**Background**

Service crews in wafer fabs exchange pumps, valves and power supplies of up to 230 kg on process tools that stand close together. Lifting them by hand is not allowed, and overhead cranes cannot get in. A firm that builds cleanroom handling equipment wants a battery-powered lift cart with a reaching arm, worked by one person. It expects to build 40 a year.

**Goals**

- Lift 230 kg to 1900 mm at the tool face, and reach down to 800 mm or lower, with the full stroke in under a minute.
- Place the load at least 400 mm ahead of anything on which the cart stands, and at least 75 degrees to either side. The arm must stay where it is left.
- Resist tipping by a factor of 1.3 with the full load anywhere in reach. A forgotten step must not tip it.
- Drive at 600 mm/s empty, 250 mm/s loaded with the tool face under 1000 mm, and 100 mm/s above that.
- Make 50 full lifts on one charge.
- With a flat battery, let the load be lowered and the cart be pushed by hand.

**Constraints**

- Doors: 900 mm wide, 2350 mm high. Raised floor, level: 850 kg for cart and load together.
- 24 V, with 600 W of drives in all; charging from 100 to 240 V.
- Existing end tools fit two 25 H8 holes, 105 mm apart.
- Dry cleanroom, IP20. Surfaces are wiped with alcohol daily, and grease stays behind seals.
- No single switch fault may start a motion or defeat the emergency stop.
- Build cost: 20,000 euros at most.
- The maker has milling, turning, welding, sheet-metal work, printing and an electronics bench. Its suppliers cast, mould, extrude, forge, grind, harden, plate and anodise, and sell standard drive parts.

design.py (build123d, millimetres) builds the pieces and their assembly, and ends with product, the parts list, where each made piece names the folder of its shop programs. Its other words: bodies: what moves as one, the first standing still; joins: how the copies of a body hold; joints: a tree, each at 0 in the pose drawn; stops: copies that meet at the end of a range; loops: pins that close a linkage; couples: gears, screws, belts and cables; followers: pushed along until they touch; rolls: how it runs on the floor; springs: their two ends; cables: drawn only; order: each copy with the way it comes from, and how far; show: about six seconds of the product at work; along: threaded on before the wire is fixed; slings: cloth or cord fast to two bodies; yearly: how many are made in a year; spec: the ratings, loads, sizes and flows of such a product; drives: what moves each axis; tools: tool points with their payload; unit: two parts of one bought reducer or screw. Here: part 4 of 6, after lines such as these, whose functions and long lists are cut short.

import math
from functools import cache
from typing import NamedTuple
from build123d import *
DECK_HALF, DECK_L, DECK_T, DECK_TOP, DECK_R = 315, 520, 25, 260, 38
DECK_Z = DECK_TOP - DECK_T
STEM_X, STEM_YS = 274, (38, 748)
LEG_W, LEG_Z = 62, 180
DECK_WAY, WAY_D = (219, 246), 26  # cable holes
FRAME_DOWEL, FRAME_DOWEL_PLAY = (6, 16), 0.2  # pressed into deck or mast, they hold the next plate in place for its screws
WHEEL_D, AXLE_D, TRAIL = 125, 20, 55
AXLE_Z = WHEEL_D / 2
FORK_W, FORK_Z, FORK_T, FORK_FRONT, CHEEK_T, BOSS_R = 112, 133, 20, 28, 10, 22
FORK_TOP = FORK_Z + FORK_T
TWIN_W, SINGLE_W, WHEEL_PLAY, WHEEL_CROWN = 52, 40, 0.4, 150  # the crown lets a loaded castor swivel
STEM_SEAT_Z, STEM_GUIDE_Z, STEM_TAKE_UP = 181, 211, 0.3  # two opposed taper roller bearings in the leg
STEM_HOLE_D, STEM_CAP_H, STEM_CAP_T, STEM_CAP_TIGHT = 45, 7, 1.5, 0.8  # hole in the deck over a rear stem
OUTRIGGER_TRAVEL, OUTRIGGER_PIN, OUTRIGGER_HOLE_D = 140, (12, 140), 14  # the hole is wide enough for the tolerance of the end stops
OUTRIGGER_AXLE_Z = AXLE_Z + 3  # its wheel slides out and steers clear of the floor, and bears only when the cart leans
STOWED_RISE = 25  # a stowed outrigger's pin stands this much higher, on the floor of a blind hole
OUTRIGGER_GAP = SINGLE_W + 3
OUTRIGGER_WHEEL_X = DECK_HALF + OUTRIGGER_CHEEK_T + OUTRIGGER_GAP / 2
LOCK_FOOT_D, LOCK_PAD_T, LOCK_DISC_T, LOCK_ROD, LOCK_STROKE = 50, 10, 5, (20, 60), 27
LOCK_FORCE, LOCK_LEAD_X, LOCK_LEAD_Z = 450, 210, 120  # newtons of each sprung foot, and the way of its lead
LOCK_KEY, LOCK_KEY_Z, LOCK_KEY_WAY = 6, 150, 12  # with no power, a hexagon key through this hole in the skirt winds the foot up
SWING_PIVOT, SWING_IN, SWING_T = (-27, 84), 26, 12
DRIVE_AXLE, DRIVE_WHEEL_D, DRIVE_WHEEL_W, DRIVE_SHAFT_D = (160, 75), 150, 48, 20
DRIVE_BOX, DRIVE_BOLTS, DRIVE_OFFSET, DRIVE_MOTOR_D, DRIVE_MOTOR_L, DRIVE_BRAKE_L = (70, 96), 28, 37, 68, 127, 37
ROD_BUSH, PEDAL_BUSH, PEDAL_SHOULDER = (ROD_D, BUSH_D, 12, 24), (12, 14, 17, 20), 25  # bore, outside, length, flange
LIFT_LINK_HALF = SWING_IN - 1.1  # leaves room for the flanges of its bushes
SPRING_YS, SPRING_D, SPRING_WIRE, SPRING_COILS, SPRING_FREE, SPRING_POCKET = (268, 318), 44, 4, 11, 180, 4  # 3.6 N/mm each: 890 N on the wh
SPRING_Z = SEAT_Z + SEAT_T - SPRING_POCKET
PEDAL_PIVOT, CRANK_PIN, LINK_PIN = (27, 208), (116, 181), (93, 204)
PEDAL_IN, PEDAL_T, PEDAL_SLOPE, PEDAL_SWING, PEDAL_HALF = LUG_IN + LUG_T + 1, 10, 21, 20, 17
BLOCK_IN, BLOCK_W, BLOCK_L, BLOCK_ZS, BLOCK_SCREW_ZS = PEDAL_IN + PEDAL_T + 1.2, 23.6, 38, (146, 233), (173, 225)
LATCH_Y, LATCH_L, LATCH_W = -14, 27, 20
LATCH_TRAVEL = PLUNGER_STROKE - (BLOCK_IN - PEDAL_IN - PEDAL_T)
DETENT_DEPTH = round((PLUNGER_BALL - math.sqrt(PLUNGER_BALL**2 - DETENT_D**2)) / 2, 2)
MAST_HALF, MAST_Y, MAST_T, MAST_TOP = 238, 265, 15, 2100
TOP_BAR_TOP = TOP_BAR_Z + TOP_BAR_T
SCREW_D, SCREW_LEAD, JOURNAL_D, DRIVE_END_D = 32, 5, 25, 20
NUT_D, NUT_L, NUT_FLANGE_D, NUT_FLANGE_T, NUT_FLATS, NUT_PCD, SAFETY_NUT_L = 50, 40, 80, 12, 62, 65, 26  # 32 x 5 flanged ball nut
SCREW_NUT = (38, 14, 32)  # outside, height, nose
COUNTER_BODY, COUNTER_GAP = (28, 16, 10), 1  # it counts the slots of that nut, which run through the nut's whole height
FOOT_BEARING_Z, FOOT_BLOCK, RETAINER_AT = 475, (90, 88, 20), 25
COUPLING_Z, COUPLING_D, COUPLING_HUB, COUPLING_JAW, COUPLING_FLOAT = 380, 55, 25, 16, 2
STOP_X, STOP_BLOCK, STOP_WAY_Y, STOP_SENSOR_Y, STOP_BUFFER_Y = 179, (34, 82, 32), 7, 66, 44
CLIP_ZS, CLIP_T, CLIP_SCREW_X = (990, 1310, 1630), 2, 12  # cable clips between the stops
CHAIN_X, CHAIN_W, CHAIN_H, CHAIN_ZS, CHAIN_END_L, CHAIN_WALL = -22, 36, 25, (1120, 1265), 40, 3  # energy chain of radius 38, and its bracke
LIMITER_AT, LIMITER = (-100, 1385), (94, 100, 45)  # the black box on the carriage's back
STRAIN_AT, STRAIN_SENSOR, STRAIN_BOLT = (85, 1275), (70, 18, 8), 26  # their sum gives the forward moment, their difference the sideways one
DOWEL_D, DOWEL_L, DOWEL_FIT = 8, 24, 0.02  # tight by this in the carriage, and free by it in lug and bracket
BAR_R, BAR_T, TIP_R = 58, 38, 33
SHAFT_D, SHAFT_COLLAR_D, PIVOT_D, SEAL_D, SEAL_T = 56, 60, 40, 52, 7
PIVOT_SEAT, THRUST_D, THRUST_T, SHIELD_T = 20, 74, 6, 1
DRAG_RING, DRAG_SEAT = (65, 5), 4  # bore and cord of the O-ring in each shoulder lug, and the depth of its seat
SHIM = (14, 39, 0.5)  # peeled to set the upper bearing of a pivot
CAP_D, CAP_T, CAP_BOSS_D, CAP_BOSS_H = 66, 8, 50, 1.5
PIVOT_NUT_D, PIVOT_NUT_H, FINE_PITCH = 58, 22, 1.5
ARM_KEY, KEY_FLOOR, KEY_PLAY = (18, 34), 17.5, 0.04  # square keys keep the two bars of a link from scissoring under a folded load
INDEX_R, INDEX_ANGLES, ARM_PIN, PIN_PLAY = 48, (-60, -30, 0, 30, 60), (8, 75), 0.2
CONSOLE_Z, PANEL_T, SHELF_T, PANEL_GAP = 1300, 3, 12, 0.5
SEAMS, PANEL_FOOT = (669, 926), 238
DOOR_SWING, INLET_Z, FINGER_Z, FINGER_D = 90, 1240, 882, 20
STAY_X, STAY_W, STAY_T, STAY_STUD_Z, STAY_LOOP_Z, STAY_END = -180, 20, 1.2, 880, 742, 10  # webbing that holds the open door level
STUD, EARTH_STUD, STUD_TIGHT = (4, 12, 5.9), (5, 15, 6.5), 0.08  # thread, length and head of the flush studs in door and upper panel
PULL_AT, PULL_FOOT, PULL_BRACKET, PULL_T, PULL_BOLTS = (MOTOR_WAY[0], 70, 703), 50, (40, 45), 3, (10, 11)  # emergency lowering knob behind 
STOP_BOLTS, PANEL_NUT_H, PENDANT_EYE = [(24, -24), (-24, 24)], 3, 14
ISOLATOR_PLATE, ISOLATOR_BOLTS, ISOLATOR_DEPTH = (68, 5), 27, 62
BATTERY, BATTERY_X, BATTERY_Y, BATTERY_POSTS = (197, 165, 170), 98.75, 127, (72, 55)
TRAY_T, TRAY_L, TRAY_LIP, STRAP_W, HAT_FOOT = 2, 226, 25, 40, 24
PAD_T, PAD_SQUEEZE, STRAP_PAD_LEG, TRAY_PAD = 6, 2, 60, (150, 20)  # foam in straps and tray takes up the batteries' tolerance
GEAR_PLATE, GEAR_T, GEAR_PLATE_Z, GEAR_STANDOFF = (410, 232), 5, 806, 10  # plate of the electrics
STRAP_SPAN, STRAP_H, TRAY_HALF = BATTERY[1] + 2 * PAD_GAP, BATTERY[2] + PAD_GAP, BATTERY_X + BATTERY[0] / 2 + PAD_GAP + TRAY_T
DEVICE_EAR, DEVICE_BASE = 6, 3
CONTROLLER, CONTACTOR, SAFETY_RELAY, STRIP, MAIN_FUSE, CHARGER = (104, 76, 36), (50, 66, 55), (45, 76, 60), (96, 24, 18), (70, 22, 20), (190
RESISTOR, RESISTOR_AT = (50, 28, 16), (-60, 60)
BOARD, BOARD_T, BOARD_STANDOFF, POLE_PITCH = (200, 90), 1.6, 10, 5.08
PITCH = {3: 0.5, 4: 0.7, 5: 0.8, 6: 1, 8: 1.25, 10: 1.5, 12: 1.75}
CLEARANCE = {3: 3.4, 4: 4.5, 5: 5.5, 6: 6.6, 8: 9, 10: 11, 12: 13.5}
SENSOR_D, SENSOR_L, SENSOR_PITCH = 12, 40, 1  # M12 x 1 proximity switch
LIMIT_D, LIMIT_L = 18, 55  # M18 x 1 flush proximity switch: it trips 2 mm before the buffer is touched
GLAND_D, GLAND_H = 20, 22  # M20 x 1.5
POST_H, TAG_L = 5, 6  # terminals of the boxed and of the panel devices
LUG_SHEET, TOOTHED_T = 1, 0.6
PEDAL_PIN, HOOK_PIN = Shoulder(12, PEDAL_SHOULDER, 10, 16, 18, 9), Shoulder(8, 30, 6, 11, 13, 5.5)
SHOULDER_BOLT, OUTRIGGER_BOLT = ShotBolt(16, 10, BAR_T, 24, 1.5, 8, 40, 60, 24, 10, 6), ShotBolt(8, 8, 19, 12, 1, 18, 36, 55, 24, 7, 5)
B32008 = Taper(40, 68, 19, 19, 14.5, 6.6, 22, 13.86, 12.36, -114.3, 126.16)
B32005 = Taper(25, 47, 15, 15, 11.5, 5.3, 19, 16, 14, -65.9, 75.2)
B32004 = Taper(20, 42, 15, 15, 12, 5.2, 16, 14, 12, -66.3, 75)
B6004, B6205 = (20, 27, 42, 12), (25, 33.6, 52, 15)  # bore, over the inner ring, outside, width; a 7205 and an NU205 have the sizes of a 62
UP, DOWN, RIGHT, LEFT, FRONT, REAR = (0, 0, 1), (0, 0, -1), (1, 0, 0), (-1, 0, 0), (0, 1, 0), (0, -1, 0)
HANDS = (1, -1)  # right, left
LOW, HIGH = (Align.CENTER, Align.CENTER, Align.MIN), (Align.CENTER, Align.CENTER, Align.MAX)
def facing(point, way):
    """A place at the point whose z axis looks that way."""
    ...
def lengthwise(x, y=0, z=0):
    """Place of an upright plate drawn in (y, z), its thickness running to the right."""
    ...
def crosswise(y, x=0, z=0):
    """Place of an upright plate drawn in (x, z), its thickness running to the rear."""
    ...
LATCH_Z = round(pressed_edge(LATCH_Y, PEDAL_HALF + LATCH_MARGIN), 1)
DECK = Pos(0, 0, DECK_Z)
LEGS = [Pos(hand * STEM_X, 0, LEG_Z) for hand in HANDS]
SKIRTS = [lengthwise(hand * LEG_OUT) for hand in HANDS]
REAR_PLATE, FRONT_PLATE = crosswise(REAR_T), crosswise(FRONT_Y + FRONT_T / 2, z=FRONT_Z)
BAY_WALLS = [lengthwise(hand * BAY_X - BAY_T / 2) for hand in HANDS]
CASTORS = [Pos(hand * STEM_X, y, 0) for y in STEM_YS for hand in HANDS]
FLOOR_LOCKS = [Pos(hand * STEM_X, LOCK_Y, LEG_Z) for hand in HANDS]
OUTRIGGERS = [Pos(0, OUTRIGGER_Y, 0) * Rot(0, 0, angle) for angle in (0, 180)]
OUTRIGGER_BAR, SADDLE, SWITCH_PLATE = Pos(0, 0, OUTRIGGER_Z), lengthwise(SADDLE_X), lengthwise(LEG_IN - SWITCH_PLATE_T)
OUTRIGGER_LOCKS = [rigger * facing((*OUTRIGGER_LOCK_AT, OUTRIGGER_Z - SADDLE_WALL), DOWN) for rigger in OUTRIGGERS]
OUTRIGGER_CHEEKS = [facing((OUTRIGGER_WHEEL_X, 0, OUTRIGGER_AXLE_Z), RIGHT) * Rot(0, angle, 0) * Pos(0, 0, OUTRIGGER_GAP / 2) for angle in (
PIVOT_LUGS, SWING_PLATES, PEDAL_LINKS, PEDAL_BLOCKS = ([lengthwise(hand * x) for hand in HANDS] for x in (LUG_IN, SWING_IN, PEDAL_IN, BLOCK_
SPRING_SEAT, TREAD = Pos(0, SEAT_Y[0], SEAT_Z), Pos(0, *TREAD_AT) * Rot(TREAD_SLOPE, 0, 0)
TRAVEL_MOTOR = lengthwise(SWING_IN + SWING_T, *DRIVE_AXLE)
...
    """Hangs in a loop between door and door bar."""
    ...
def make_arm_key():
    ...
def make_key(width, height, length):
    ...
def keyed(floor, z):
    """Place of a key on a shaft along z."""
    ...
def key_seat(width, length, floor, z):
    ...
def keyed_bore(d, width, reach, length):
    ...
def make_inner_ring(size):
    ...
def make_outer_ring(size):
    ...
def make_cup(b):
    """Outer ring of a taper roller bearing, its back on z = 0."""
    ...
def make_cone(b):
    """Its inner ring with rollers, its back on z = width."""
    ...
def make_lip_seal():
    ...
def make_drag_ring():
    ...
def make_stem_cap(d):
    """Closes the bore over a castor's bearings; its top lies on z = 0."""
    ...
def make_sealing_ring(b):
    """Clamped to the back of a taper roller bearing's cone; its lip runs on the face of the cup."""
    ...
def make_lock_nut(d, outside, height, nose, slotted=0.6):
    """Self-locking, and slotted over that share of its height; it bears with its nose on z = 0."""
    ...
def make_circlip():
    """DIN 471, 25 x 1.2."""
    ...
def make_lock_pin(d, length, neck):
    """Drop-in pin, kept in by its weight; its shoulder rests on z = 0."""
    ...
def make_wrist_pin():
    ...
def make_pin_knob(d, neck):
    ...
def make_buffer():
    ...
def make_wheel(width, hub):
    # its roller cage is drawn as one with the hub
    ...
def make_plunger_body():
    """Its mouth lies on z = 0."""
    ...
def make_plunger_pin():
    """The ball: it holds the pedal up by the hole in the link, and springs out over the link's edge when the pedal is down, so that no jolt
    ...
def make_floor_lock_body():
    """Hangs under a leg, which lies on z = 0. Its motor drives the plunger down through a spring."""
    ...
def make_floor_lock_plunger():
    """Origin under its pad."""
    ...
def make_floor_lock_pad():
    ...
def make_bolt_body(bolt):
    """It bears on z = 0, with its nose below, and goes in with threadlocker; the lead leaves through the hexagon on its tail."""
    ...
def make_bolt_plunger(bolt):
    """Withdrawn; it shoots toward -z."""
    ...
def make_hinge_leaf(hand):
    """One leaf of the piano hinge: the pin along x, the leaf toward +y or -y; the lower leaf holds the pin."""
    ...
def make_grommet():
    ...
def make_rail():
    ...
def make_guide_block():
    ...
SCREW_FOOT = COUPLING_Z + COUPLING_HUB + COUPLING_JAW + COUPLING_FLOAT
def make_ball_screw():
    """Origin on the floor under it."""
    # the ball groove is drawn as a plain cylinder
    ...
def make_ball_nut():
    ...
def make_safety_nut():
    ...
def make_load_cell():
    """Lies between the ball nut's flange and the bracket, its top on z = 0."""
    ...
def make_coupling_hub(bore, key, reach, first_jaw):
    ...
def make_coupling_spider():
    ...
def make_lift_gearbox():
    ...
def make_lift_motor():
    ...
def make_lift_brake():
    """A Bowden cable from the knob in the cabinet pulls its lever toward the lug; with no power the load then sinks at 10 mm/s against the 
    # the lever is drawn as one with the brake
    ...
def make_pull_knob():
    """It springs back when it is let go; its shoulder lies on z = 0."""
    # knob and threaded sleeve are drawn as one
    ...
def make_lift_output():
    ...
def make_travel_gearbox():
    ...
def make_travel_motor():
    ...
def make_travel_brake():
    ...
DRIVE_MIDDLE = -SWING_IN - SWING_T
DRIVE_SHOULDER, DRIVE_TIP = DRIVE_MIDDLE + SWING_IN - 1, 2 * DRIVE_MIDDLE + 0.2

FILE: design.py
def make_travel_output():
    r, inner = DRIVE_SHAFT_D / 2, DRIVE_BOX[0] - 10.1
    with BuildPart() as shaft:
        revolve(profile((0, inner), (12.5, inner), (12.5, DRIVE_SHOULDER), (r, DRIVE_SHOULDER), (r, DRIVE_TIP), (0, DRIVE_TIP)), Axis.Z)
        key_seat(6, 32, r - 3.5, DRIVE_MIDDLE)
        drill(seats([(0, 0, DRIVE_TIP)], DOWN), 8, 18)
    return shaft.part


def make_drive_hub():
    w = DRIVE_WHEEL_W / 2
    with BuildPart() as hub:
        revolve(profile((0, -SWING_IN), (13.5, -SWING_IN), (13.5, -w), (22, -w), (24, -6), (54, -6), (56, -w), (62, -w), (62, w), (56, w), (54, 6), (24, 6), (22, SWING_IN - 1), (0, SWING_IN - 1)), Axis.Z)
        keyed_bore(DRIVE_SHAFT_D, 6, 12.8, SWING_IN)
    return hub.part


def make_drive_tyre():
    w, r = DRIVE_WHEEL_W / 2, DRIVE_WHEEL_D / 2
    return turned_part((62, -w), (r, -w, 6), (r, w, 6), (62, w))


# ---------------------------------------------------------------- bought: electrics
def make_sensor(barrel):
    return turned_part((0, 0), (barrel.d / 2, 0), (barrel.d / 2, 3 - barrel.depth), (3.5, -barrel.depth), (0, -barrel.depth))


def make_counter():
    with BuildPart() as sensor:
        Box(*COUNTER_BODY, align=LOW)
        clearance_holes(COUNTER, COUNTER_SCREWS)
    return sensor.part


def make_gland():
    with BuildPart() as gland:
        extrude(hexagon(24, 0), 5, dir=UP)
        revolve(profile((0, -10), (GLAND_D / 2, -10), (GLAND_D / 2, 5), (11.5, 5), (11.5, GLAND_H, 3), (0, GLAND_H)), Axis.Z)
        Cylinder(3.2, 60, mode=Mode.SUBTRACT)
    return gland.part


def make_cable_bush(length):
    """Lines a cable hole; its flange lies on z = 0."""
    bore, outside, flange = WAY_D / 2 - 2, WAY_D / 2 + 0.1, WAY_D / 2 + 2
    return turned_part((bore, 2, 1), (flange, 2), (flange, 0), (outside, 0), (outside, -length), (bore, -length, 1))


def make_cable_clip():
    """P-clip for two leads that run along y."""
    width, bore = 10, 8
    with BuildPart() as clip:
        with Locations((-2, 0, 0)):
            Box(CLIP_SCREW_X + 7, width, CLIP_T, align=(Align.MIN, Align.CENTER, Align.MIN))
        with Locations((0, 0, STOP_WAY_Y)):
            Cylinder(bore / 2 + 1.25, width, rotation=(90, 0, 0))
            Cylinder(bore / 2, width, rotation=(90, 0, 0), mode=Mode.SUBTRACT)
        clearance_holes(CLIPS[0], CLIP_SCREWS)
    return clip.part


def make_chain_bracket():
    """End link of the energy chain, which runs along y."""
    with BuildPart() as bracket:
        Box(CHAIN_W, CHAIN_END_L, CHAIN_H, align=LOW)
        with Locations((0, 0, CHAIN_WALL)):
            Box(CHAIN_W - 2 * CHAIN_WALL, CHAIN_END_L, CHAIN_H, align=LOW, mode=Mode.SUBTRACT)
        clearance_holes(CHAIN_ENDS[0], CHAIN_SCREWS)
    return bracket.part


def make_strap_pad():
    half, end = STRAP_SPAN / 2, STRAP_H - STRAP_PAD_LEG
    with BuildPart() as pad:
        extrude(profile(*mirrored((half - PAD_T, STRAP_H - PAD_T), (half - PAD_T, end), (half, end), (half, STRAP_H, TRAY_T))), STRAP_W / 2, both=True)
    return pad.part


def make_tray_pad():
    with BuildPart() as pad:
        Box(*TRAY_PAD, PAD_T, align=LOW)
    return pad.part


def make_battery():
    with BuildPart() as battery:
        Box(*BATTERY, align=LOW)
        chamfer(battery.edges().filter_by(Plane.XY), 3)
        with Locations(*[(hand * BATTERY_POSTS[0], BATTERY_POSTS[1], BATTERY[2]) for hand in HANDS]):
            Cylinder(8, 8, align=LOW)
    return battery.part


def posts(size, count):
    """Where the terminals of a boxed device stand on its top, in as many rows as they need."""
    columns = min(count, (size[0] - 8) // 9)
    rows = math.ceil(count / columns)
    return [((k % columns - (columns - 1) / 2) * (size[0] - 8) / columns, ((rows - 1) / 2 - k // columns) * size[1] / rows, size[2]) for k in range(count)]


def make_device(size, count, fins=0):
    """A boxed device on two ears, with a row of terminals and, if it runs warm, fins."""
    width, height, depth = size
    with BuildPart() as device:
        Box(width + 4 * DEVICE_EAR, min(height, 24), DEVICE_BASE, align=LOW)
        Box(width, height, depth, align=LOW)
        if fins:
            with Locations(*[((k - (fins - 1) / 2) * width / fins, hand * height / 2, depth) for k in range(fins) for hand in HANDS]):
                Box(width / fins / 2, height / 2, 12, align=HIGH, mode=Mode.SUBTRACT)
        if count:
            with Locations(*posts(size, count)):
                Cylinder(4, POST_H, align=LOW)
        drill(ears(size, [Location()]), CLEARANCE[4], DEVICE_BASE)
    return device.part


LIMITER_STUB = 14
LIMITER_GLANDS = {name: facing((x, y, LIMITER[2] / 2), way) for name, (x, y, way) in {
    "left sensor": (15, -LIMITER[1] / 2, REAR), "right sensor": (33, LIMITER[1] / 2, FRONT), "load cell": (11, LIMITER[1] / 2, FRONT),
    "board": (LIMITER[0] / 2, -25, RIGHT), "relay": (LIMITER[0] / 2, 25, RIGHT)}.items()}


def make_load_limiter():
    with BuildPart() as box:
        add(make_device(LIMITER, 0))
        with Locations(*LIMITER_GLANDS.values()):
            Cylinder(7, LIMITER_STUB, align=LOW)
        with Locations((0, LIMITER[1] / 4, LIMITER[2])):
            Cylinder(14, 3, align=LOW)  # buzzer
    return box.part


def make_moment_sensor():
    with BuildPart() as sensor:
        with BuildSketch():
            SlotOverall(*STRAIN_SENSOR[:2])
        extrude(amount=STRAIN_SENSOR[2])
        clearance_holes(STRAIN_SENSORS[0], STRAIN_SCREWS)
    return sensor.part


def panel_body(d, depth):
    """The threaded barrel of a panel device, and its two terminals."""
    Cylinder(d / 2, depth, align=HIGH)
    with Locations(*[(hand * d / 4, 0, -depth) for hand in HANDS]):
        Box(d / 5, 0.8, TAG_L, align=HIGH)


class Barrel(NamedTuple):
    d: float
    pitch: float
    depth: float


GAUGE_BARREL, FUSE_BARREL, KEY_BARREL, MODE_BARREL, LAMP_BARREL, INLET_BARREL, THUMB_BARREL = (Barrel(*b) for b in ((52, 1.5, 40), (16, 1, 40), (22, 1.5, 45), (12, 1, 30), (8, 0.75, 22), (24, 1, 30), (12, 1, 14)))
SENSOR_BARREL, LIMIT_BARREL, PULL_BARREL = Barrel(SENSOR_D, SENSOR_PITCH, SENSOR_L), Barrel(LIMIT_D, SENSOR_PITCH, LIMIT_L), Barrel(10, 1, 25)


def panel_device(barrel, *head):
    with BuildPart() as device:
        revolve(profile((0, 0), *head), Axis.Z)
        panel_body(barrel.d, barrel.depth)
    return device.part


def make_gauge():
    return panel_device(GAUGE_BARREL, (30, 0), (30, 4), (27, 7), (23, 7), (23, 4), (0, 4))


def make_gauge_face():
    return turned_part((0, 4), (23, 4), (23, 6), (0, 6))


def make_fuse_holder():
    return panel_device(FUSE_BARREL, (13, 0), (13, 7), (10, 8), (9, 26, 3), (0, 26))


def make_key_switch():
    with BuildPart() as switch:
        add(panel_device(KEY_BARREL, (16, 0), (16, 8), (13, 10), (13, 18, 2), (0, 18)))
        with Locations((0, 0, 28)):
            Cylinder(12, 3, rotation=(90, 0, 0))
    return switch.part


def make_mode_switch():
    with BuildPart() as switch:
        add(panel_device(MODE_BARREL, (8, 0), (8, 8), (3, 12), (4.5, 28, 2), (0, 28)))
        Box(30, 30, 3, align=LOW)
    return switch.part


def make_lamp():
    return panel_device(LAMP_BARREL, (6, 0), (6, 2), (4, 2), (4, 6, 3), (0, 6))


def make_inlet():
    return panel_device(INLET_BARREL, (16, 0), (16, 3, 1), (11, 3), (11, 1), (0, 1))


def make_thumb_switch():
    with BuildPart() as switch:
        extrude(outline(*mirrored((10.5, -14.5, 4), (10.5, 14.5, 4))), 4, dir=UP)
        extrude(Plane.YZ * outline((-11, 4), (11, 4), (11, 9), (0, 6.5), (-11, 9)), 7, both=True)
        Cylinder(THUMB_BARREL.d / 2, THUMB_BARREL.depth, align=HIGH)
    return switch.part


def make_isolator_plate():
    size, t = ISOLATOR_PLATE
    with BuildPart() as plate:
        extrude(outline(*mirrored((size / 2, -size / 2, 3), (size / 2, size / 2, 3))), t, dir=UP)
        Cylinder(30, 15, align=LOW)
        Cylinder(4.1, 15, align=LOW, mode=Mode.SUBTRACT)
        clearance_holes(ISOLATOR, ISOLATOR_SCREWS)
    return plate.part


def make_isolator_knob():
    with BuildPart() as knob:
        revolve(profile((0, -20), (4, -20), (4, 15), (33, 15), (33, 25, 3), (0, 25)), Axis.Z)
        extrude(Plane.YZ * outline(*mirrored((31, 24), (22, 46, 8))), 7, both=True)
        with Locations((0, 0, 38)):
            Cylinder(4, 14, rotation=(0, 90, 0), mode=Mode.SUBTRACT)  # for a padlock
    return knob.part


def make_isolator_body():
    top = Pos(0, 0, -PANEL_T)
    with BuildPart() as body:
        with Locations(top):
            Box(64, 64, ISOLATOR_DEPTH, align=HIGH)
        with Locations(*[(x, 0, -PANEL_T - ISOLATOR_DEPTH) for x in (-20, 0, 20)]):
            Cylinder(4, POST_H, align=HIGH)
        drill([top], 8, 20)
        drill([top * Pos(hand * ISOLATOR_BOLTS, hand * ISOLATOR_BOLTS) for hand in HANDS], 4, 11)
    return body.part


def make_stop_guard():
    with BuildPart() as guard:
        extrude(outline(*mirrored((38, -38, 16), (38, 38, 16))), 48, dir=UP)
        round_rim(guard, 48, 4)
        drill([Pos(0, 0, 48)], 56, 28)
        drill([Pos(0, 0, 20)], 22, 10)
        with Locations((0, 0, 48)):
            Box(80, 28, 20, align=HIGH, mode=Mode.SUBTRACT)  # room for the fingers that release it
        drill(seats([(x, y, 0) for x, y in STOP_BOLTS], DOWN), 4, 11)
    return guard.part


def make_stop_head():
    return turned_part((0, 15), (10.9, 15), (10.9, 30), (17, 30), (17, 44, 6), (0, 44))


PENDANT_T, PENDANT_TAIL = 26, 70


def make_pendant():
    """Hangs by its eye on a hook; up and down buttons on its grip."""
    with BuildPart() as pendant:
        Cylinder(22, PENDANT_T, align=LOW)
        extrude(outline(*mirrored((8, -PENDANT_TAIL, 4), (15, 0))), PENDANT_T - 4, dir=UP)
        with Locations(*[(0, y, PENDANT_T - 4) for y in (-33, -50)]):
            Cylinder(6, 3, align=LOW)
        Cylinder(PENDANT_EYE / 2, PENDANT_T, align=LOW, mode=Mode.SUBTRACT)
    return pendant.part

def make_earth_lug():
    with BuildPart() as lug:
        Cylinder(5, LUG_SHEET, align=LOW)
        with Locations((-10, 0, 0)):
            Box(14, 5, LUG_SHEET, align=LOW)
        with Locations((-13, 0, 0)):
            Box(8, 5, 5, align=LOW)
        Cylinder(2.65, 3, mode=Mode.SUBTRACT)
    return lug.part


def make_toothed_washer():
    with BuildPart() as washer:
        add(ring(5.3, 10, TOOTHED_T))
        with PolarLocations(5, 12):
            Box(2, 0.8, TOOTHED_T, align=LOW, mode=Mode.SUBTRACT)
    return washer.part


# ---------------------------------------------------------------- assembly
FLIP = Rot(180, 0, 0)
STEM_BEARINGS = [castor * Pos(0, 0, STEM_SEAT_Z + B32005.width) * FLIP for castor in CASTORS]
STEM_GUIDES = [castor * Pos(0, 0, STEM_GUIDE_Z) for castor in CASTORS]
STEM_CAPS = [castor * Pos(0, 0, DECK_TOP if k < 2 else DECK_Z) for k, castor in enumerate(CASTORS)]
TWIN_WHEELS = [castor * lengthwise(hand * FORK_W / 4, -TRAIL, AXLE_Z) for castor in CASTORS for hand in HANDS]
OUTRIGGER_WHEELS = [rigger * lengthwise(OUTRIGGER_WHEEL_X, 0, OUTRIGGER_AXLE_Z) for rigger in OUTRIGGERS]
OUTRIGGER_PINS = [rigger * Pos(STEM_X, 0, DECK_TOP + STOWED_RISE) for rigger in OUTRIGGERS]
ARM_PINS = [eye * Pos(0, INDEX_R, BAR_T) for eye in EYES[::2]]
ARM_PIN_NECK, OUTRIGGER_PIN_NECK = 14, 10
LIP_SEALS = [eye * Pos(0, 0, DRAG_SEAT if k < 2 else 0) for k, eye in enumerate(EYES)]
PIVOT_BEARINGS = [eye * Pos(0, 0, BAR_T - PIVOT_SEAT) for eye in EYES]
DRIVE_WHEEL, DRIVE_BEARING = TRAVEL_MOTOR * Pos(0, 0, DRIVE_MIDDLE), lengthwise(-SWING_IN - SWING_T, *DRIVE_AXLE)
PLUNGER = facing((BLOCK_IN, LATCH_Y, LATCH_Z), LEFT)
TOP_BEARINGS = [SCREW_AXIS * Pos(0, 0, TOP_BAR_TOP - k * B6205[3]) for k in (2, 1)]
FOOT_BEARING, COUPLING = SCREW_AXIS * Pos(0, 0, FOOT_BEARING_Z), SCREW_AXIS * Pos(0, 0, COUPLING_Z)
PIANO_HINGE, BEHIND_PANEL = crosswise(0, z=SEAMS[0]), Pos(0, 0, -PANEL_T)
STAY_SEATS = [STAY_STUD * Pos(0, 0, PANEL_T + STAY_T), STAY_SCREW.seats[0] * Pos(0, 0, -1)]
EARTH_POINTS = [EARTH_SCREW.seats[0] * Pos(0, 0, -EARTH_SCREW.grip), PANEL_STUD * Pos(0, 0, PANEL_T) * Rot(0, 0, -90)]  # on the bare spots of upper shelf and upper panel
LOCK_FEET = [lock * Pos(0, 0, LOCK_STROKE - LEG_Z) for lock in FLOOR_LOCKS]

if __name__ == "__main__":
    assembly = Compound(children=[
        DECK * make_deck(),  # Deck-1
        LEGS[0] * make_right_leg(),  # Right leg-1
        LEGS[1] * make_left_leg(),  # Left leg-1
        SKIRTS[0] * make_right_skirt(),  # Right skirt-1
        SKIRTS[1] * make_left_skirt(),  # Left skirt-1
        REAR_PLATE * make_rear_plate(),  # Rear plate-1
        FRONT_PLATE * make_front_plate(),  # Front plate-1
        *each(BAY_WALLS, make_bay_wall()),  # Bay wall
        *fitted(DECK_SCREWS),  # Deck screw
        *fitted(SKIRT_SCREWS),  # Skirt screw
        *fitted(BAY_SCREWS),  # Bay screw
        *fitted(REAR_SCREWS),  # Rear plate screw
        *fitted(FRONT_SCREWS),  # Front plate screw
        *each([*DECK_DOWELS, *MAST_DOWELS], make_dowel(*FRAME_DOWEL), Pos(0, 0, -FRAME_DOWEL[1] / 2)),  # Frame dowel

        *each(CASTORS, make_castor_plate(), Pos(0, 0, FORK_Z)),  # Castor plate
        *each(CASTORS, make_right_cheek(), lengthwise(FORK_W / 2)),  # Right cheek
        *each(CASTORS, make_left_cheek(), lengthwise(-FORK_W / 2)),  # Left cheek
        *each(CASTORS, make_castor_stem(), Pos(0, 0, FORK_TOP)),  # Castor stem
        *each(CASTORS, make_castor_axle(), lengthwise(0, -TRAIL, AXLE_Z)),  # Castor axle
        *each(TWIN_WHEELS, make_wheel(TWIN_W, FORK_W / 2 - WHEEL_PLAY)),  # Castor wheel
        *each(STEM_BEARINGS, make_cup(B32005)),  # Stem bearing cup
        *each(STEM_BEARINGS, make_cone(B32005)),  # Stem bearing cone
        *each(STEM_BEARINGS, make_sealing_ring(B32005), Pos(0, 0, B32005.width)),  # Stem sealing ring
        *each(STEM_CAPS[:2], make_stem_cap(STEM_HOLE_D)),  # Rear stem cap
        *each(STEM_CAPS[2:], make_stem_cap(B32004.outside)),  # Front stem cap
        *each(STEM_GUIDES, make_stem_spacer(), FLIP),  # Stem spacer
        *each(STEM_GUIDES, make_cup(B32004)),  # Stem guide outer ring
        *each(STEM_GUIDES, make_cone(B32004)),  # Stem guide inner ring
        *each(STEM_SCREWS.seats, make_large_washer(), FLIP),  # Stem washer
        *fitted(STEM_SCREWS),  # Stem screw
        *fitted(SPIGOT_SCREWS),  # Spigot screw
        *fitted(CHEEK_SCREWS),  # Cheek screw
        *fitted(AXLE_SCREWS),  # Axle screw

        *each(OUTRIGGERS, make_saddle(), SADDLE),  # Saddle
        *each(OUTRIGGERS, make_outrigger_bar(), OUTRIGGER_BAR),  # Outrigger bar
        *each(OUTRIGGERS, make_switch_plate(), SWITCH_PLATE),  # Switch plate
        *each([rigger * cheek for rigger in OUTRIGGERS for cheek in OUTRIGGER_CHEEKS], make_outrigger_cheek()),  # Outrigger cheek
        *each(OUTRIGGER_WHEELS, make_outrigger_axle()),  # Outrigger axle
        *each(OUTRIGGER_WHEELS, make_wheel(SINGLE_W, OUTRIGGER_GAP - WHEEL_PLAY)),  # Outrigger wheel
        *each(OUTRIGGER_PINS, make_lock_pin(*OUTRIGGER_PIN, OUTRIGGER_PIN_NECK)),  # Outrigger pin
        *each(OUTRIGGER_PINS, make_pin_knob(OUTRIGGER_PIN[0], OUTRIGGER_PIN_NECK)),  # Outrigger pin knob
        *each(OUTRIGGER_LOCKS, make_bolt_body(OUTRIGGER_BOLT)),  # Outrigger lock body
        *each(OUTRIGGER_LOCKS, make_bolt_plunger(OUTRIGGER_BOLT)),  # Outrigger lock plunger
        *fitted(SADDLE_SCREWS),  # Saddle screw
        *fitted(OUTRIGGER_SCREWS),  # Outrigger screw
        *fitted(OUTRIGGER_AXLE_SCREWS),  # Outrigger axle screw
        *fitted(STOP_SCREWS),  # Outrigger stop screw
        *fitted(SWITCH_PLATE_SCREWS),  # Switch plate screw
        *each(FLOOR_LOCKS, make_floor_lock_body()),  # Floor lock body
        *each(LOCK_FEET, make_floor_lock_plunger()),  # Floor lock plunger
        *each(LOCK_FEET, make_floor_lock_pad()),  # Floor lock pad
        *fitted(LOCK_SCREWS),  # Floor lock screw

        PIVOT_LUGS[0] * make_right_pivot_lug(),  # Right pivot lug-1
        PIVOT_LUGS[1] * make_left_pivot_lug(),  # Left pivot lug-1
        SWING_PLATES[0] * make_right_swing_plate(),  # Right swing plate-1
        SWING_PLATES[1] * make_left_swing_plate(),  # Left swing plate-1
        SPRING_SEAT * make_spring_seat(),  # Spring seat-1
        *each([Pos(0, y, SPRING_Z) for y in SPRING_YS], make_drive_spring()),  # Drive spring
        lengthwise(0, *SWING_PIVOT) * make_swing_pin(),  # Swing pin-1
        lengthwise(0, *LINK_PIN) * make_link_pin(),  # Link pin-1
        lengthwise(0, *CRANK_PIN) * make_crank_pin(),  # Crank pin-1
        LIFT_LINK * make_lift_link(),  # Lift link-1
        LIFT_LINK * make_link_slider(),  # Link slider-1
        *each(both_sides(SWING_IN + SWING_T, [SWING_PIVOT]), make_bush(*ROD_BUSH)),  # Swing bush
        *each(both_sides(LIFT_LINK_HALF, [CRANK_PIN]), make_bush(*ROD_BUSH)),  # Link bush
        *each(both_sides(BLOCK_IN, [PEDAL_PIVOT]), make_bush(*PEDAL_BUSH), FLIP),  # Pedal bush
        *each(both_sides(PEDAL_IN + PEDAL_T, [PEDAL_PIVOT]), make_shoulder_screw(PEDAL_PIN)),  # Pedal pivot screw
        PEDAL_LINKS[0] * make_right_pedal_link(),  # Right pedal link-1
        PEDAL_LINKS[1] * make_left_pedal_link(),  # Left pedal link-1
        TREAD * make_tread(),  # Tread-1
        PEDAL_BLOCKS[0] * make_right_pedal_block(),  # Right pedal block-1
        PEDAL_BLOCKS[1] * make_left_pedal_block(),  # Left pedal block-1
        PEDAL_BLOCKS[0] * make_latch_block(),  # Latch block-1
        PLUNGER * make_plunger_body(),  # Latch plunger body-1
        PLUNGER * Pos(0, 0, DETENT_DEPTH - LATCH_TRAVEL) * make_plunger_pin(),  # Latch plunger pin-1
        TRAVEL_MOTOR * make_travel_gearbox(),  # Travel gearbox-1
        TRAVEL_MOTOR * make_travel_motor(),  # Travel motor-1
        TRAVEL_MOTOR * make_travel_brake(),  # Travel brake-1
        TRAVEL_MOTOR * make_travel_output(),  # Travel output shaft-1
        DRIVE_WHEEL * keyed(DRIVE_SHAFT_D / 2 - 3.5, 0) * make_key(6, 6, 32),  # Drive wheel key-1
        DRIVE_WHEEL * make_drive_hub(),  # Drive wheel hub-1
        DRIVE_WHEEL * make_drive_tyre(),  # Drive wheel tyre-1
        DRIVE_BEARING * make_outer_ring(B6004),  # Drive bearing outer ring-1
        DRIVE_BEARING * make_inner_ring(B6004),  # Drive bearing inner ring-1
        WHEEL_SCREW.seats[0] * FLIP * make_large_washer(),  # Drive wheel washer-1
        *fitted(WHEEL_SCREW),  # Drive wheel screw
        *fitted(LUG_SCREWS),  # Pivot lug screw
        *fitted(SWING_PIN_SCREWS),  # Swing pin screw
        *fitted(LINK_PIN_SCREWS),  # Link pin screw
        *fitted(CRANK_PIN_SCREWS),  # Crank pin screw
        *fitted(SEAT_SCREWS),  # Spring seat screw
        *fitted(TREAD_SCREWS),  # Tread screw
        *fitted(TRAVEL_MOTOR_SCREWS),  # Travel gearbox screw
        *fitted(BLOCK_SCREWS),  # Pedal block screw
        *fitted(LATCH_SCREWS),  # Latch block screw

        MAST * make_mast_plate(),  # Mast plate-1
        SIDES[0] * make_right_side_plate(),  # Right side plate-1
        SIDES[1] * make_left_side_plate(),  # Left side plate-1
        *each(RAIL_BARS, make_rail_bar()),  # Rail bar
        *each(RAILS, make_rail()),  # Rail
        TOP_BAR * make_top_bar(),  # Top bar-1
        TOP_HOUSING * make_top_housing(),  # Top housing-1
        BEARING_BLOCK * make_bearing_block(),  # Bearing block-1
        *each(STOPS, make_stop_block()),  # Stop block
        *each(BUFFERS, make_buffer()),  # Buffer
        PANE * make_window_pane(),  # Window pane-1
        GUARD * make_coupling_guard(),  # Coupling guard-1
        LOW_HAT * make_low_switch_bracket(),  # Low switch bracket-1
        *fitted(MAST_FOOT_SCREWS),  # Mast foot screw
        *fitted(BAR_FOOT_SCREWS),  # Rail bar foot screw
        *fitted(SIDE_FOOT_SCREWS),  # Side foot screw
        *fitted(SIDE_SCREWS),  # Side plate screw
        *fitted(RAIL_BAR_SCREWS),  # Rail bar screw
        *fitted(RAIL_SCREWS),  # Rail screw
        *fitted(TOP_BAR_SCREWS),  # Top bar screw
        *fitted(HOUSING_SCREWS),  # Top housing screw
        *fitted(BEARING_BLOCK_SCREWS),  # Bearing block screw
        *fitted(STOP_BLOCK_SCREWS),  # Stop block screw
        *fitted(PANE_SCREWS),  # Pane screw
        *fitted(GUARD_SCREWS),  # Guard screw
        *fitted(LOW_BRACKET_SCREWS),  # Low switch bracket screw

        LIFT_MOTOR * make_lift_gearbox(),  # Lift gearbox-1
        LIFT_MOTOR * make_lift_motor(),  # Lift motor-1
        LIFT_MOTOR * make_lift_brake(),  # Lift brake-1
        LIFT_MOTOR * make_lift_output(),  # Lift output shaft-1
        COUPLING * keyed(JOURNAL_D / 2 - 4, COUPLING_HUB / 2) * make_key(8, 7, 20),  # Lift output key-1
        COUPLING * make_coupling_hub(JOURNAL_D, 8, 15.8, 0),  # Lower coupling hub-1
        COUPLING * Pos(0, 0, COUPLING_HUB) * make_coupling_spider(),  # Coupling spider-1
        COUPLING * Pos(0, 0, 2 * COUPLING_HUB + COUPLING_JAW + COUPLING_FLOAT) * FLIP * make_coupling_hub(DRIVE_END_D, 6, 12.8, 60),  # Upper coupling hub-1
        SCREW_AXIS * keyed(DRIVE_END_D / 2 - 3.5, SCREW_FOOT + COUPLING_HUB / 2) * make_key(6, 6, 20),  # Ball screw key-1
        SCREW_AXIS * make_ball_screw(),  # Ball screw-1
        BALL_NUT * make_ball_nut(),  # Ball nut-1
        BALL_NUT * Pos(0, 0, -NUT_FLANGE_T) * make_safety_nut(),  # Safety nut-1
        FOOT_BEARING * make_outer_ring(B6205),  # Foot bearing outer ring-1
        FOOT_BEARING * make_inner_ring(B6205),  # Foot bearing inner ring-1
        FOOT_BEARING * FLIP * make_circlip(),  # Circlip-1
        *each(RETAINER_SCREWS.seats, make_large_washer(), FLIP),  # Retainer washer
        *fitted(RETAINER_SCREWS),  # Retainer screw
        *each(TOP_BEARINGS, make_outer_ring(B6205)),  # Top bearing outer ring
        *each(TOP_BEARINGS, make_inner_ring(B6205)),  # Top bearing inner ring
        TOP_HOUSING * make_lock_nut(JOURNAL_D, *SCREW_NUT, slotted=1),  # Ball screw lock nut-1
        *fitted(GEARBOX_SCREWS),  # Lift gearbox screw

        CARRIAGE * make_carriage_plate(),  # Carriage plate-1
        *each(GUIDES, make_guide_block()),  # Guide block
        NUT_BRACKET * make_nut_bracket(),  # Nut bracket-1
        *each(SHOULDER_LUGS, make_shoulder_lug()),  # Shoulder lug
        *each(DOWELS, make_dowel(DOWEL_D, DOWEL_L), Pos(0, 0, -DOWEL_L / 2)),  # Dowel
        *fitted(GUIDE_SCREWS),  # Guide block screw
        *fitted(BRACKET_SCREWS),  # Nut bracket screw
        *fitted(NUT_SCREWS),  # Ball nut screw
        *fitted(SHOULDER_SCREWS),  # Shoulder lug screw
        NUT_BRACKET * make_load_cell(),  # Load cell-1
        LOAD_LIMITER * make_load_limiter(),  # Load limiter-1
        *each(STRAIN_SENSORS, make_moment_sensor()),  # Moment sensor
        *fitted(CELL_SCREWS),  # Load cell screw
        *fitted(LIMITER_SCREWS),  # Limiter screw
        *fitted(STRAIN_SCREWS),  # Moment sensor screw

        *each(FIRST_BARS, make_first_link_bar()),  # First link bar
        *each(SECOND_BARS, make_second_link_bar()),  # Second link bar
        TIP * make_tip_link(),  # Tip link-1
        *each([CLAMPS[0], *CLAMPS[2:]], make_clamp_cap()),  # Clamp cap

        CLAMPS[1] * make_lock_cap(),  # Lock cap-1
        SHOULDER_LOCK * make_bolt_body(SHOULDER_BOLT),  # Shoulder lock body-1
        SHOULDER_LOCK * Pos(0, 0, -SHOULDER_BOLT.stroke) * make_bolt_plunger(SHOULDER_BOLT),  # Shoulder lock plunger-1
        SHAFTS[0] * make_shoulder_shaft(),  # Shoulder shaft-1
        SHAFTS[1] * make_elbow_shaft(),  # Elbow shaft-1
        SHAFTS[2] * make_wrist_shaft(),  # Wrist shaft-1
        *each(ARM_KEYS, make_arm_key(), Pos(0, KEY_FLOOR, 0)),  # Arm key
        *each(PIVOT_BEARINGS, make_cup(B32008)),  # Pivot bearing cup
        *each(PIVOT_BEARINGS, make_cone(B32008)),  # Pivot bearing cone
        *each(LIP_SEALS, make_lip_seal()),  # Lip seal
        *each(EYES, make_sealing_ring(B32008), Pos(0, 0, CONE_BACK)),  # Sealing ring
        *each(EYES, make_thrust_washer(), Pos(0, 0, -THRUST_T)),  # Thrust washer
        *each(SHOULDER_LUGS, make_drag_ring(), Pos(0, 0, DRAG_SEAT / 2)),  # Drag ring
        *each(EYES[::2], ring(*SHIM), Pos(0, 0, RING_BACK - SHIM[2])),  # Pivot shim
        *each(EYES[::2], make_pivot_cap(), Pos(0, 0, RING_BACK)),  # Pivot cap
        *each(EYES[1::2], make_shield_washer(), Pos(0, 0, RING_BACK)),  # Shield washer
        *each(EYES[1::2], make_lock_nut(PIVOT_D, PIVOT_NUT_D, PIVOT_NUT_H, CAP_BOSS_D), Pos(0, 0, RING_BACK + SHIELD_T)),  # Pivot lock nut
        *each(ARM_PINS[:2], make_lock_pin(*ARM_PIN, ARM_PIN_NECK)),  # Arm pin
        *each(ARM_PINS[:2], make_pin_knob(ARM_PIN[0], ARM_PIN_NECK)),  # Arm pin knob
        ARM_PINS[2] * make_wrist_pin(),  # Wrist pin-1
        *each(CLAMP_SCREWS.seats, make_clamp_screw(), Pos(0, 0, -CLAMP_SCREWS.sunk)),  # Clamp screw
        *fitted(CAP_SCREWS),  # Pivot cap screw
        *fitted(LANYARD_SCREWS),  # Lanyard screw

        CONSOLE_FRAME * make_console_frame(),  # Console frame-1
        UPPER_SHELF * make_upper_shelf(),  # Upper shelf-1
        LOWER_SHELF * make_lower_shelf(),  # Lower shelf-1
        CROSS_BARS[0] * make_hinge_bar(),  # Hinge bar-1
        CROSS_BARS[1] * make_door_bar(),  # Door bar-1
        CONSOLE * make_console_panel(),  # Console panel-1
        LOWER_PANEL * make_lower_panel(),  # Lower panel-1
        DOOR * make_door(),  # Door-1
        UPPER_PANEL * make_upper_panel(),  # Upper panel-1
        PIANO_HINGE * make_hinge_leaf(-1),  # Lower hinge leaf-1
        PIANO_HINGE * make_hinge_leaf(1),  # Upper hinge leaf-1
        crosswise(0, z=FINGER_Z) * make_grommet(),  # Finger grommet-1
        HANDLES[0] * make_right_handle_bracket(),  # Right handle bracket-1
        HANDLES[1] * make_left_handle_bracket(),  # Left handle bracket-1
        *each(GRIPS, make_grip()),  # Grip
        *fitted(SHELF_SCREWS),  # Shelf screw
        *fitted(DOOR_BAR_SCREWS),  # Door bar screw
        *fitted(HINGE_BAR_SCREWS),  # Hinge bar screw
        *fitted(CONSOLE_SCREWS),  # Console screw
        *fitted(PANEL_SCREWS),  # Panel screw
        *fitted(HINGE_SCREWS),  # Hinge screw
        *fitted(DOOR_SCREWS),  # Door screw
        *each(DOOR_SCREWS.seats, make_door_nut(), Pos(0, 0, -DOOR_SCREWS.grip) * FLIP),  # Door nut
        *fitted(DOOR_FIXINGS),  # Door fixing screw
        Pos(STAY_X, 0, 0) * make_door_stay(),  # Door stay-1
        STAY_STUD * make_stud(*STUD),  # Stay stud-1
        *each(STAY_SEATS, make_stay_washer()),  # Stay washer
        STAY_SEATS[0] * Pos(0, 0, 1) * make_door_nut(),  # Stay nut-1
        *fitted(STAY_SCREW),  # Stay screw
        PULL_HOLDER * make_pull_bracket(),  # Pull bracket-1
        PULL_KNOB * make_pull_knob(),  # Lowering knob-1
        PULL_KNOB * Pos(0, 0, -PULL_T) * make_panel_nut(PULL_BARREL),  # Lowering knob nut-1
        *fitted(PULL_SCREWS),  # Pull bracket screw
        *fitted(HANDLE_SCREWS),  # Handle screw
        *fitted(GRIP_SCREWS),  # Grip screw

        *each(WEIGHT_PLATES, make_counterweight_plate()),  # Counterweight plate
        BED * make_battery_bed(),  # Battery bed-1
        *fitted(WEIGHT_SCREWS),  # Counterweight screw
        *each(SIDE_WEIGHT_PLATES, make_side_weight()),  # Side weight
        *fitted(SIDE_WEIGHT_SCREWS),  # Side weight screw
        TRAY * make_battery_tray(),  # Battery tray-1
        *each(BATTERIES, make_battery()),  # Battery
        *each(STRAPS, make_battery_strap()),  # Battery strap
        *each(STRAPS, make_strap_pad()),  # Strap pad
        *each(both_sides(TRAY_HALF - TRAY_T, [(0, TRAY_LIP - TRAY_PAD[1] / 2)], [TRAY]), make_tray_pad(), FLIP),  # Tray pad
        ELECTRICS * make_electrics_plate(),  # Electrics plate-1
        *each(PLATE_STANDOFFS, make_standoff(5, 8, GEAR_STANDOFF, 8)),  # Plate standoff
        *each(BOARD_STANDOFFS, make_standoff(3, 5.5, BOARD_STANDOFF, GEAR_T)),  # Board standoff
        INTERLOCK * make_interlock_board(),  # Interlock board-1
        LIFT_CONTROLLER * make_device(CONTROLLER, 6),  # Lift controller-1
        TRAVEL_CONTROLLER * make_device(CONTROLLER, 6),  # Travel controller-1
        *each(CONTACTORS, make_device(CONTACTOR, 4)),  # Contactor
        RELAY * make_device(SAFETY_RELAY, 11),  # Safety relay-1
        TERMINAL_STRIP * make_device(STRIP, 7),  # Negative bus bar-1
        FUSE_BLOCK * make_device(MAIN_FUSE, 2),  # Main fuse-1
        CHARGE_FUSE * make_device(MAIN_FUSE, 2),  # Charge fuse-1
        BATTERY_CHARGER * make_device(CHARGER, 4, 12),  # Charger-1
        LOWERING_RESISTOR * make_device(RESISTOR, 2),  # Lowering resistor-1
        *each(EARTH_POINTS, make_toothed_washer()),  # Toothed washer
        *each(EARTH_POINTS, make_earth_lug(), Pos(0, 0, TOOTHED_T)),  # Earth lug
        PANEL_STUD * make_stud(*EARTH_STUD),  # Earth stud-1
        EARTH_POINTS[1] * Pos(0, 0, TOOTHED_T + LUG_SHEET) * make_earth_nut(),  # Earth nut-1
        INLET * make_inlet(),  # Charging inlet-1
        INLET * BEHIND_PANEL * make_panel_nut(INLET_BARREL),  # Inlet nut-1
        GAUGE * make_gauge(),  # Battery gauge-1
        GAUGE * make_gauge_face(),  # Gauge face-1
        GAUGE * BEHIND_PANEL * make_panel_nut(GAUGE_BARREL),  # Gauge nut-1
        *each(FUSE_HOLDERS, make_fuse_holder()),  # Fuse holder
        *each(FUSE_HOLDERS, make_panel_nut(FUSE_BARREL), BEHIND_PANEL),  # Fuse holder nut
        KEY_SWITCH * make_key_switch(),  # Key switch-1
        KEY_SWITCH * BEHIND_PANEL * make_panel_nut(KEY_BARREL),  # Key switch nut-1
        MODE_SWITCH * make_mode_switch(),  # Mode switch-1
        MODE_SWITCH * BEHIND_PANEL * make_panel_nut(MODE_BARREL),  # Mode switch nut-1
        LAMPS["green"] * make_lamp(),  # Green lamp-1
        LAMPS["white"] * make_lamp(),  # White lamp-1
        LAMPS["red"] * make_lamp(),  # Red lamp-1
        *each(LAMPS.values(), make_panel_nut(LAMP_BARREL), BEHIND_PANEL),  # Lamp nut
        ISOLATOR * make_isolator_body(),  # Isolator body-1
        ISOLATOR * make_isolator_plate(),  # Isolator plate-1
        ISOLATOR * make_isolator_knob(),  # Isolator knob-1
        STOP_BUTTON * make_stop_guard(),  # Emergency stop guard-1
        STOP_BUTTON * make_stop_head(),  # Emergency stop head-1
        HOOK * make_shoulder_screw(HOOK_PIN),  # Pendant hook-1
        PENDANT * make_pendant(),  # Pendant-1
        *each(THUMB_SWITCHES, make_thumb_switch()),  # Thumb switch
        *each(GLANDS, make_gland()),  # Cable gland
        *each(DECK_WAYS, make_cable_bush(DECK_T)),  # Deck cable bush
        *each(MAST_WAYS, make_cable_bush(MAST_T)),  # Mast cable bush
        *each(CLIPS, make_cable_clip()),  # Cable clip
        *each(CHAIN_ENDS, make_chain_bracket()),  # Chain bracket
        *each(SENSORS[:2], make_sensor(LIMIT_BARREL)),  # Limit switch
        *each(SENSORS[2:4], make_sensor(SENSOR_BARREL)),  # Outrigger switch
        SENSORS[4] * make_sensor(SENSOR_BARREL),  # Pedal switch-1
        SENSORS[5] * make_sensor(SENSOR_BARREL),  # Low switch-1
        *each(LIMIT_NUTS, make_panel_nut(LIMIT_BARREL)),  # Limit switch nut
        *each(SENSOR_NUTS, make_panel_nut(SENSOR_BARREL)),  # Switch lock nut
        COUNTER * make_counter(),  # Turn counter-1
        *fitted(STRAP_SCREWS),  # Strap screw
        *fitted(PLATE_SCREWS),  # Electrics plate screw
        *fitted(DEVICE_SCREWS),  # Device screw
        *fitted(BOARD_SCREWS),  # Board screw
        *fitted(CHARGER_SCREWS),  # Charger screw
        *fitted(RESISTOR_SCREWS),  # Resistor screw
        *fitted(EARTH_SCREW),  # Earth screw
        *fitted(ISOLATOR_SCREWS),  # Isolator screw
        *fitted(BUTTON_SCREWS),  # Emergency stop screw
        *fitted(COUNTER_SCREWS),  # Counter screw
        *fitted(CLIP_SCREWS),  # Clip screw
        *fitted(CHAIN_SCREWS),  # Chain bracket screw
    ])


# ---------------------------------------------------------------- product: pieces
PLATE, SHEET, STAINLESS = "aluminium 6061-T6", "aluminium 5052-H32", "stainless steel 304"
SILVER, WHITE = "#d5d6e2 anodised aluminium", "#f0f0f2 anodised aluminium"
MADE = {
    (PLATE, SILVER): ["Deck", "Right leg", "Left leg", "Right skirt", "Left skirt", "Rear plate", "Front plate", "Bay wall", "Castor plate", "Right cheek", "Left cheek", "Stem spacer", "Saddle", "Outrigger bar", "Switch plate",
                      "Outrigger cheek", "Right pivot lug", "Left pivot lug", "Right swing plate", "Left swing plate", "Spring seat", "Lift link", "Tread", "Right pedal block", "Left pedal block",
                      "Latch block", "Mast plate", "Right side plate", "Left side plate", "Rail bar", "Top bar", "Top housing", "Bearing block", "Stop block", "Carriage plate", "Nut bracket",
                      "Shoulder lug", "Console frame", "Upper shelf", "Lower shelf", "Hinge bar", "Door bar"],
    ("aluminium 7075-T6", SILVER): ["First link bar", "Second link bar", "Tip link", "Clamp cap", "Lock cap"],
    (PLATE, WHITE): ["Right handle bracket", "Left handle bracket", "Grip"],
    (PLATE, "#22b8e0 anodised aluminium"): ["Pivot cap"],
    (SHEET, SILVER): ["Console panel", "Lower panel", "Door", "Upper panel", "Coupling guard", "Battery tray", "Battery strap", "Electrics plate", "Low switch bracket", "Pull bracket"],
    (STAINLESS, "stainless steel"): ["Castor axle", "Outrigger axle", "Swing pin", "Link pin", "Crank pin", "Left pedal link", "Shield washer", "Side weight"],
    ("stainless steel 420", "stainless steel"): ["Castor stem", "Right pedal link", "Shoulder shaft", "Elbow shaft", "Wrist shaft"],
    ("phosphor bronze", "blackened bronze"): ["Thrust washer"],
    ("mild steel S235", "zinc steel"): ["Counterweight plate", "Battery bed"],
    ("acetal (POM)", "white plastic"): ["Link slider"],
    ("spring steel", "zinc steel"): ["Drive spring"],
    ("PC", "clear"): ["Window pane"],
    ("FR4", "green"): ["Interlock board"],
}

SCREWS = {
    "Deck screw": DECK_SCREWS, "Skirt screw": SKIRT_SCREWS, "Bay screw": BAY_SCREWS, "Rear plate screw": REAR_SCREWS, "Front plate screw": FRONT_SCREWS,
    "Stem screw": STEM_SCREWS, "Spigot screw": SPIGOT_SCREWS, "Cheek screw": CHEEK_SCREWS, "Axle screw": AXLE_SCREWS,
    "Saddle screw": SADDLE_SCREWS, "Outrigger screw": OUTRIGGER_SCREWS, "Outrigger axle screw": OUTRIGGER_AXLE_SCREWS, "Outrigger stop screw": STOP_SCREWS, "Switch plate screw": SWITCH_PLATE_SCREWS,
    "Drive wheel screw": WHEEL_SCREW, "Pivot lug screw": LUG_SCREWS, "Swing pin screw": SWING_PIN_SCREWS, "Link pin screw": LINK_PIN_SCREWS, "Crank pin screw": CRANK_PIN_SCREWS,
    "Spring seat screw": SEAT_SCREWS, "Tread screw": TREAD_SCREWS, "Travel gearbox screw": TRAVEL_MOTOR_SCREWS, "Pedal block screw": BLOCK_SCREWS, "Latch block screw": LATCH_SCREWS,
    "Mast foot screw": MAST_FOOT_SCREWS, "Rail bar foot screw": BAR_FOOT_SCREWS, "Side foot screw": SIDE_FOOT_SCREWS, "Side plate screw": SIDE_SCREWS, "Rail bar screw": RAIL_BAR_SCREWS,
    "Rail screw": RAIL_SCREWS, "Top bar screw": TOP_BAR_SCREWS, "Top housing screw": HOUSING_SCREWS, "Bearing block screw": BEARING_BLOCK_SCREWS, "Stop block screw": STOP_BLOCK_SCREWS,
    "Pane screw": PANE_SCREWS, "Guard screw": GUARD_SCREWS, "Lift gearbox screw": GEARBOX_SCREWS, "Retainer screw": RETAINER_SCREWS,
    "Guide block screw": GUIDE_SCREWS, "Nut bracket screw": BRACKET_SCREWS, "Ball nut screw": NUT_SCREWS, "Shoulder lug screw": SHOULDER_SCREWS,
    "Clamp screw": CLAMP_SCREWS, "Pivot cap screw": CAP_SCREWS, "Lanyard screw": LANYARD_SCREWS,
    "Shelf screw": SHELF_SCREWS, "Door bar screw": DOOR_BAR_SCREWS, "Hinge bar screw": HINGE_BAR_SCREWS, "Console screw": CONSOLE_SCREWS, "Panel screw": PANEL_SCREWS,
    "Hinge screw": HINGE_SCREWS, "Door screw": DOOR_SCREWS, "Door fixing screw": DOOR_FIXINGS, "Handle screw": HANDLE_SCREWS, "Grip screw": GRIP_SCREWS,
    "Strap screw": STRAP_SCREWS, "Electrics plate screw": PLATE_SCREWS, "Device screw": DEVICE_SCREWS, "Board screw": BOARD_SCREWS, "Charger screw": CHARGER_SCREWS,
    "Earth screw": EARTH_SCREW, "Isolator screw": ISOLATOR_SCREWS, "Emergency stop screw": BUTTON_SCREWS, "Counter screw": COUNTER_SCREWS, "Clip screw": CLIP_SCREWS,
    "Load cell screw": CELL_SCREWS, "Limiter screw": LIMITER_SCREWS, "Moment sensor screw": STRAIN_SCREWS, "Low switch bracket screw": LOW_BRACKET_SCREWS, "Stay screw": STAY_SCREW,
    "Floor lock screw": LOCK_SCREWS, "Counterweight screw": WEIGHT_SCREWS, "Side weight screw": SIDE_WEIGHT_SCREWS, "Chain bracket screw": CHAIN_SCREWS, "Pull bracket screw": PULL_SCREWS, "Resistor screw": RESISTOR_SCREWS,
}


def thread(male, d, start, end, pitch=None, xy=(0, 0)):
    return {"male": male, "d": d, "pitch": pitch or PITCH[d], "from": [*xy, start], "to": [*xy, end]}


def bought(name, material, finish, grams, *threads):
    return {"bought": name, "material": material, "finish": finish, "grams": grams, **({"threads": list(threads)} if threads else {})}


def panel_fitting(name, finish, grams, barrel):
    return bought(name, "PA6", finish, grams, thread(True, barrel.d, 0, -min(barrel.depth, 14), barrel.pitch))


def shoulder_screw(size, grams):
    return bought(f"shoulder screw {size.d} x {size.length}, M{size.thread}, ISO 7379, 12.9, with locking patch", "alloy steel 12.9", "blackened steel", grams, thread(True, size.thread, 0, -size.thread_length))


def proximity_switch(kind, barrel=SENSOR_BARREL, wires="two", grams=24):
    return bought(f"inductive proximity switch M{barrel.d} x {barrel.pitch}, {wires} wires, 24 V 200 mA, {kind}", "brass", "nickel", grams, thread(True, barrel.d, 0, 3 - barrel.depth, barrel.pitch))


def cable_bush(length, grams):
    return bought(f"rubber cable bush {WAY_D - 4} x {WAY_D} x {length}, flanged", "rubber", "black rubber", grams)


def panel_nut(barrel, grams):
    return bought(f"panel nut M{barrel.d} x {barrel.pitch}", "brass", "nickel", grams, thread(False, barrel.d, 0, -PANEL_NUT_H, barrel.pitch))


STEEL, PIN_STEEL, GROUND, BLACK, GREY = "bearing steel 100Cr6", "hardened stainless steel 17-4PH", "ground steel", "black plastic", "grey plastic"
LIFT_UNIT = "worm gear motor 24 V 300 W 3000 rpm, gearbox 10:1, with spring-applied brake 24 V 2 N m and release lever for a Bowden cable"
TRAVEL_UNIT = "worm gear motor 24 V 200 W 3000 rpm, gearbox 30:1, with spring-applied brake 24 V 1 N m"
SCREW_UNIT = "ball screw and nut 32 x 5, thread 1542 long, 18.8 kN, with wipers and safety nut"
RAIL_UNIT = "profile rail and two carriages 25, long, 1750 long, 32.7 kN"
COUPLING_UNIT = "jaw coupling 55 x 66, keyed bores 25 and 20 with set screws, 35 N m"
WHEEL_UNIT = "polyurethane drive wheel 150 x 48, keyed bore 20, 300 kg"
STEM_UNIT, GUIDE_UNIT, PIVOT_UNIT = (f"taper roller bearing {number}, {b.bore} x {b.outside} x {b.width}" for number, b in ((32005, B32005), (32004, B32004), (32008, B32008)))
TOP_UNIT, FOOT_UNIT = "angular contact ball bearing 7205, sealed both sides, 25 x 52 x 15", "cylindrical roller bearing NU205, 25 x 52 x 15"  # the NU205 lets the screw float
ARM_PIN_UNIT, OUTRIGGER_PIN_UNIT = (f"drop-in locking pin {d} x {length}, round handle, hardened stainless 17-4PH" for d, length in (ARM_PIN, OUTRIGGER_PIN))
PLUNGER_UNIT, HINGE_UNIT = "ball plunger M12 x 22, slot, steel, 30 to 55 N, with thread-locking patch", "piano hinge 54 x 1.2, 450 long, stainless"
ISOLATOR_UNIT, STOP_UNIT = "rotary isolator switch 63 A, lockable", "emergency stop button with guard, 2 NC contacts 24 V 6 A"
GAUGE_UNIT = "battery gauge 24 V, 52 mm"
LOCK_UNIT = f"electric floor lock 24 V 15 W, self-locking linear actuator of 3 mm lead with sprung rubber foot, {LOCK_FORCE} N, {LOCK_KEY} mm hexagon socket for winding by hand, end switches and foot-down contact"


def shot_bolt(name, bolt, body_grams, plunger_grams):
    unit = f"solenoid locking bolt 24 V {bolt.watts} W, 100% duty, locked by its spring, hardened bolt {bolt.d}, stroke {bolt.stroke}, nose M{bolt.thread} x {bolt.pitch}, with end switch 1 A that closes when locked"
    return {f"{name} body": bought(unit, "mild steel", "nickel", body_grams, thread(True, bolt.thread, 0, -bolt.nose, bolt.pitch)), f"{name} plunger": bought(unit, PIN_STEEL, "stainless steel", plunger_grams)}


def flush_stud(size, grams):
    return bought(f"self-clinching flush-head stud M{size[0]} x {size[1]}, ribbed neck", STAINLESS, "stainless steel", grams, thread(True, size[0], PANEL_T, size[1]))


BOUGHT = {
    "Castor wheel": bought("nylon wheel 125 x 52, crowned tread, bore 20, roller bearing, 400 kg", "PA6", "white plastic", 560),
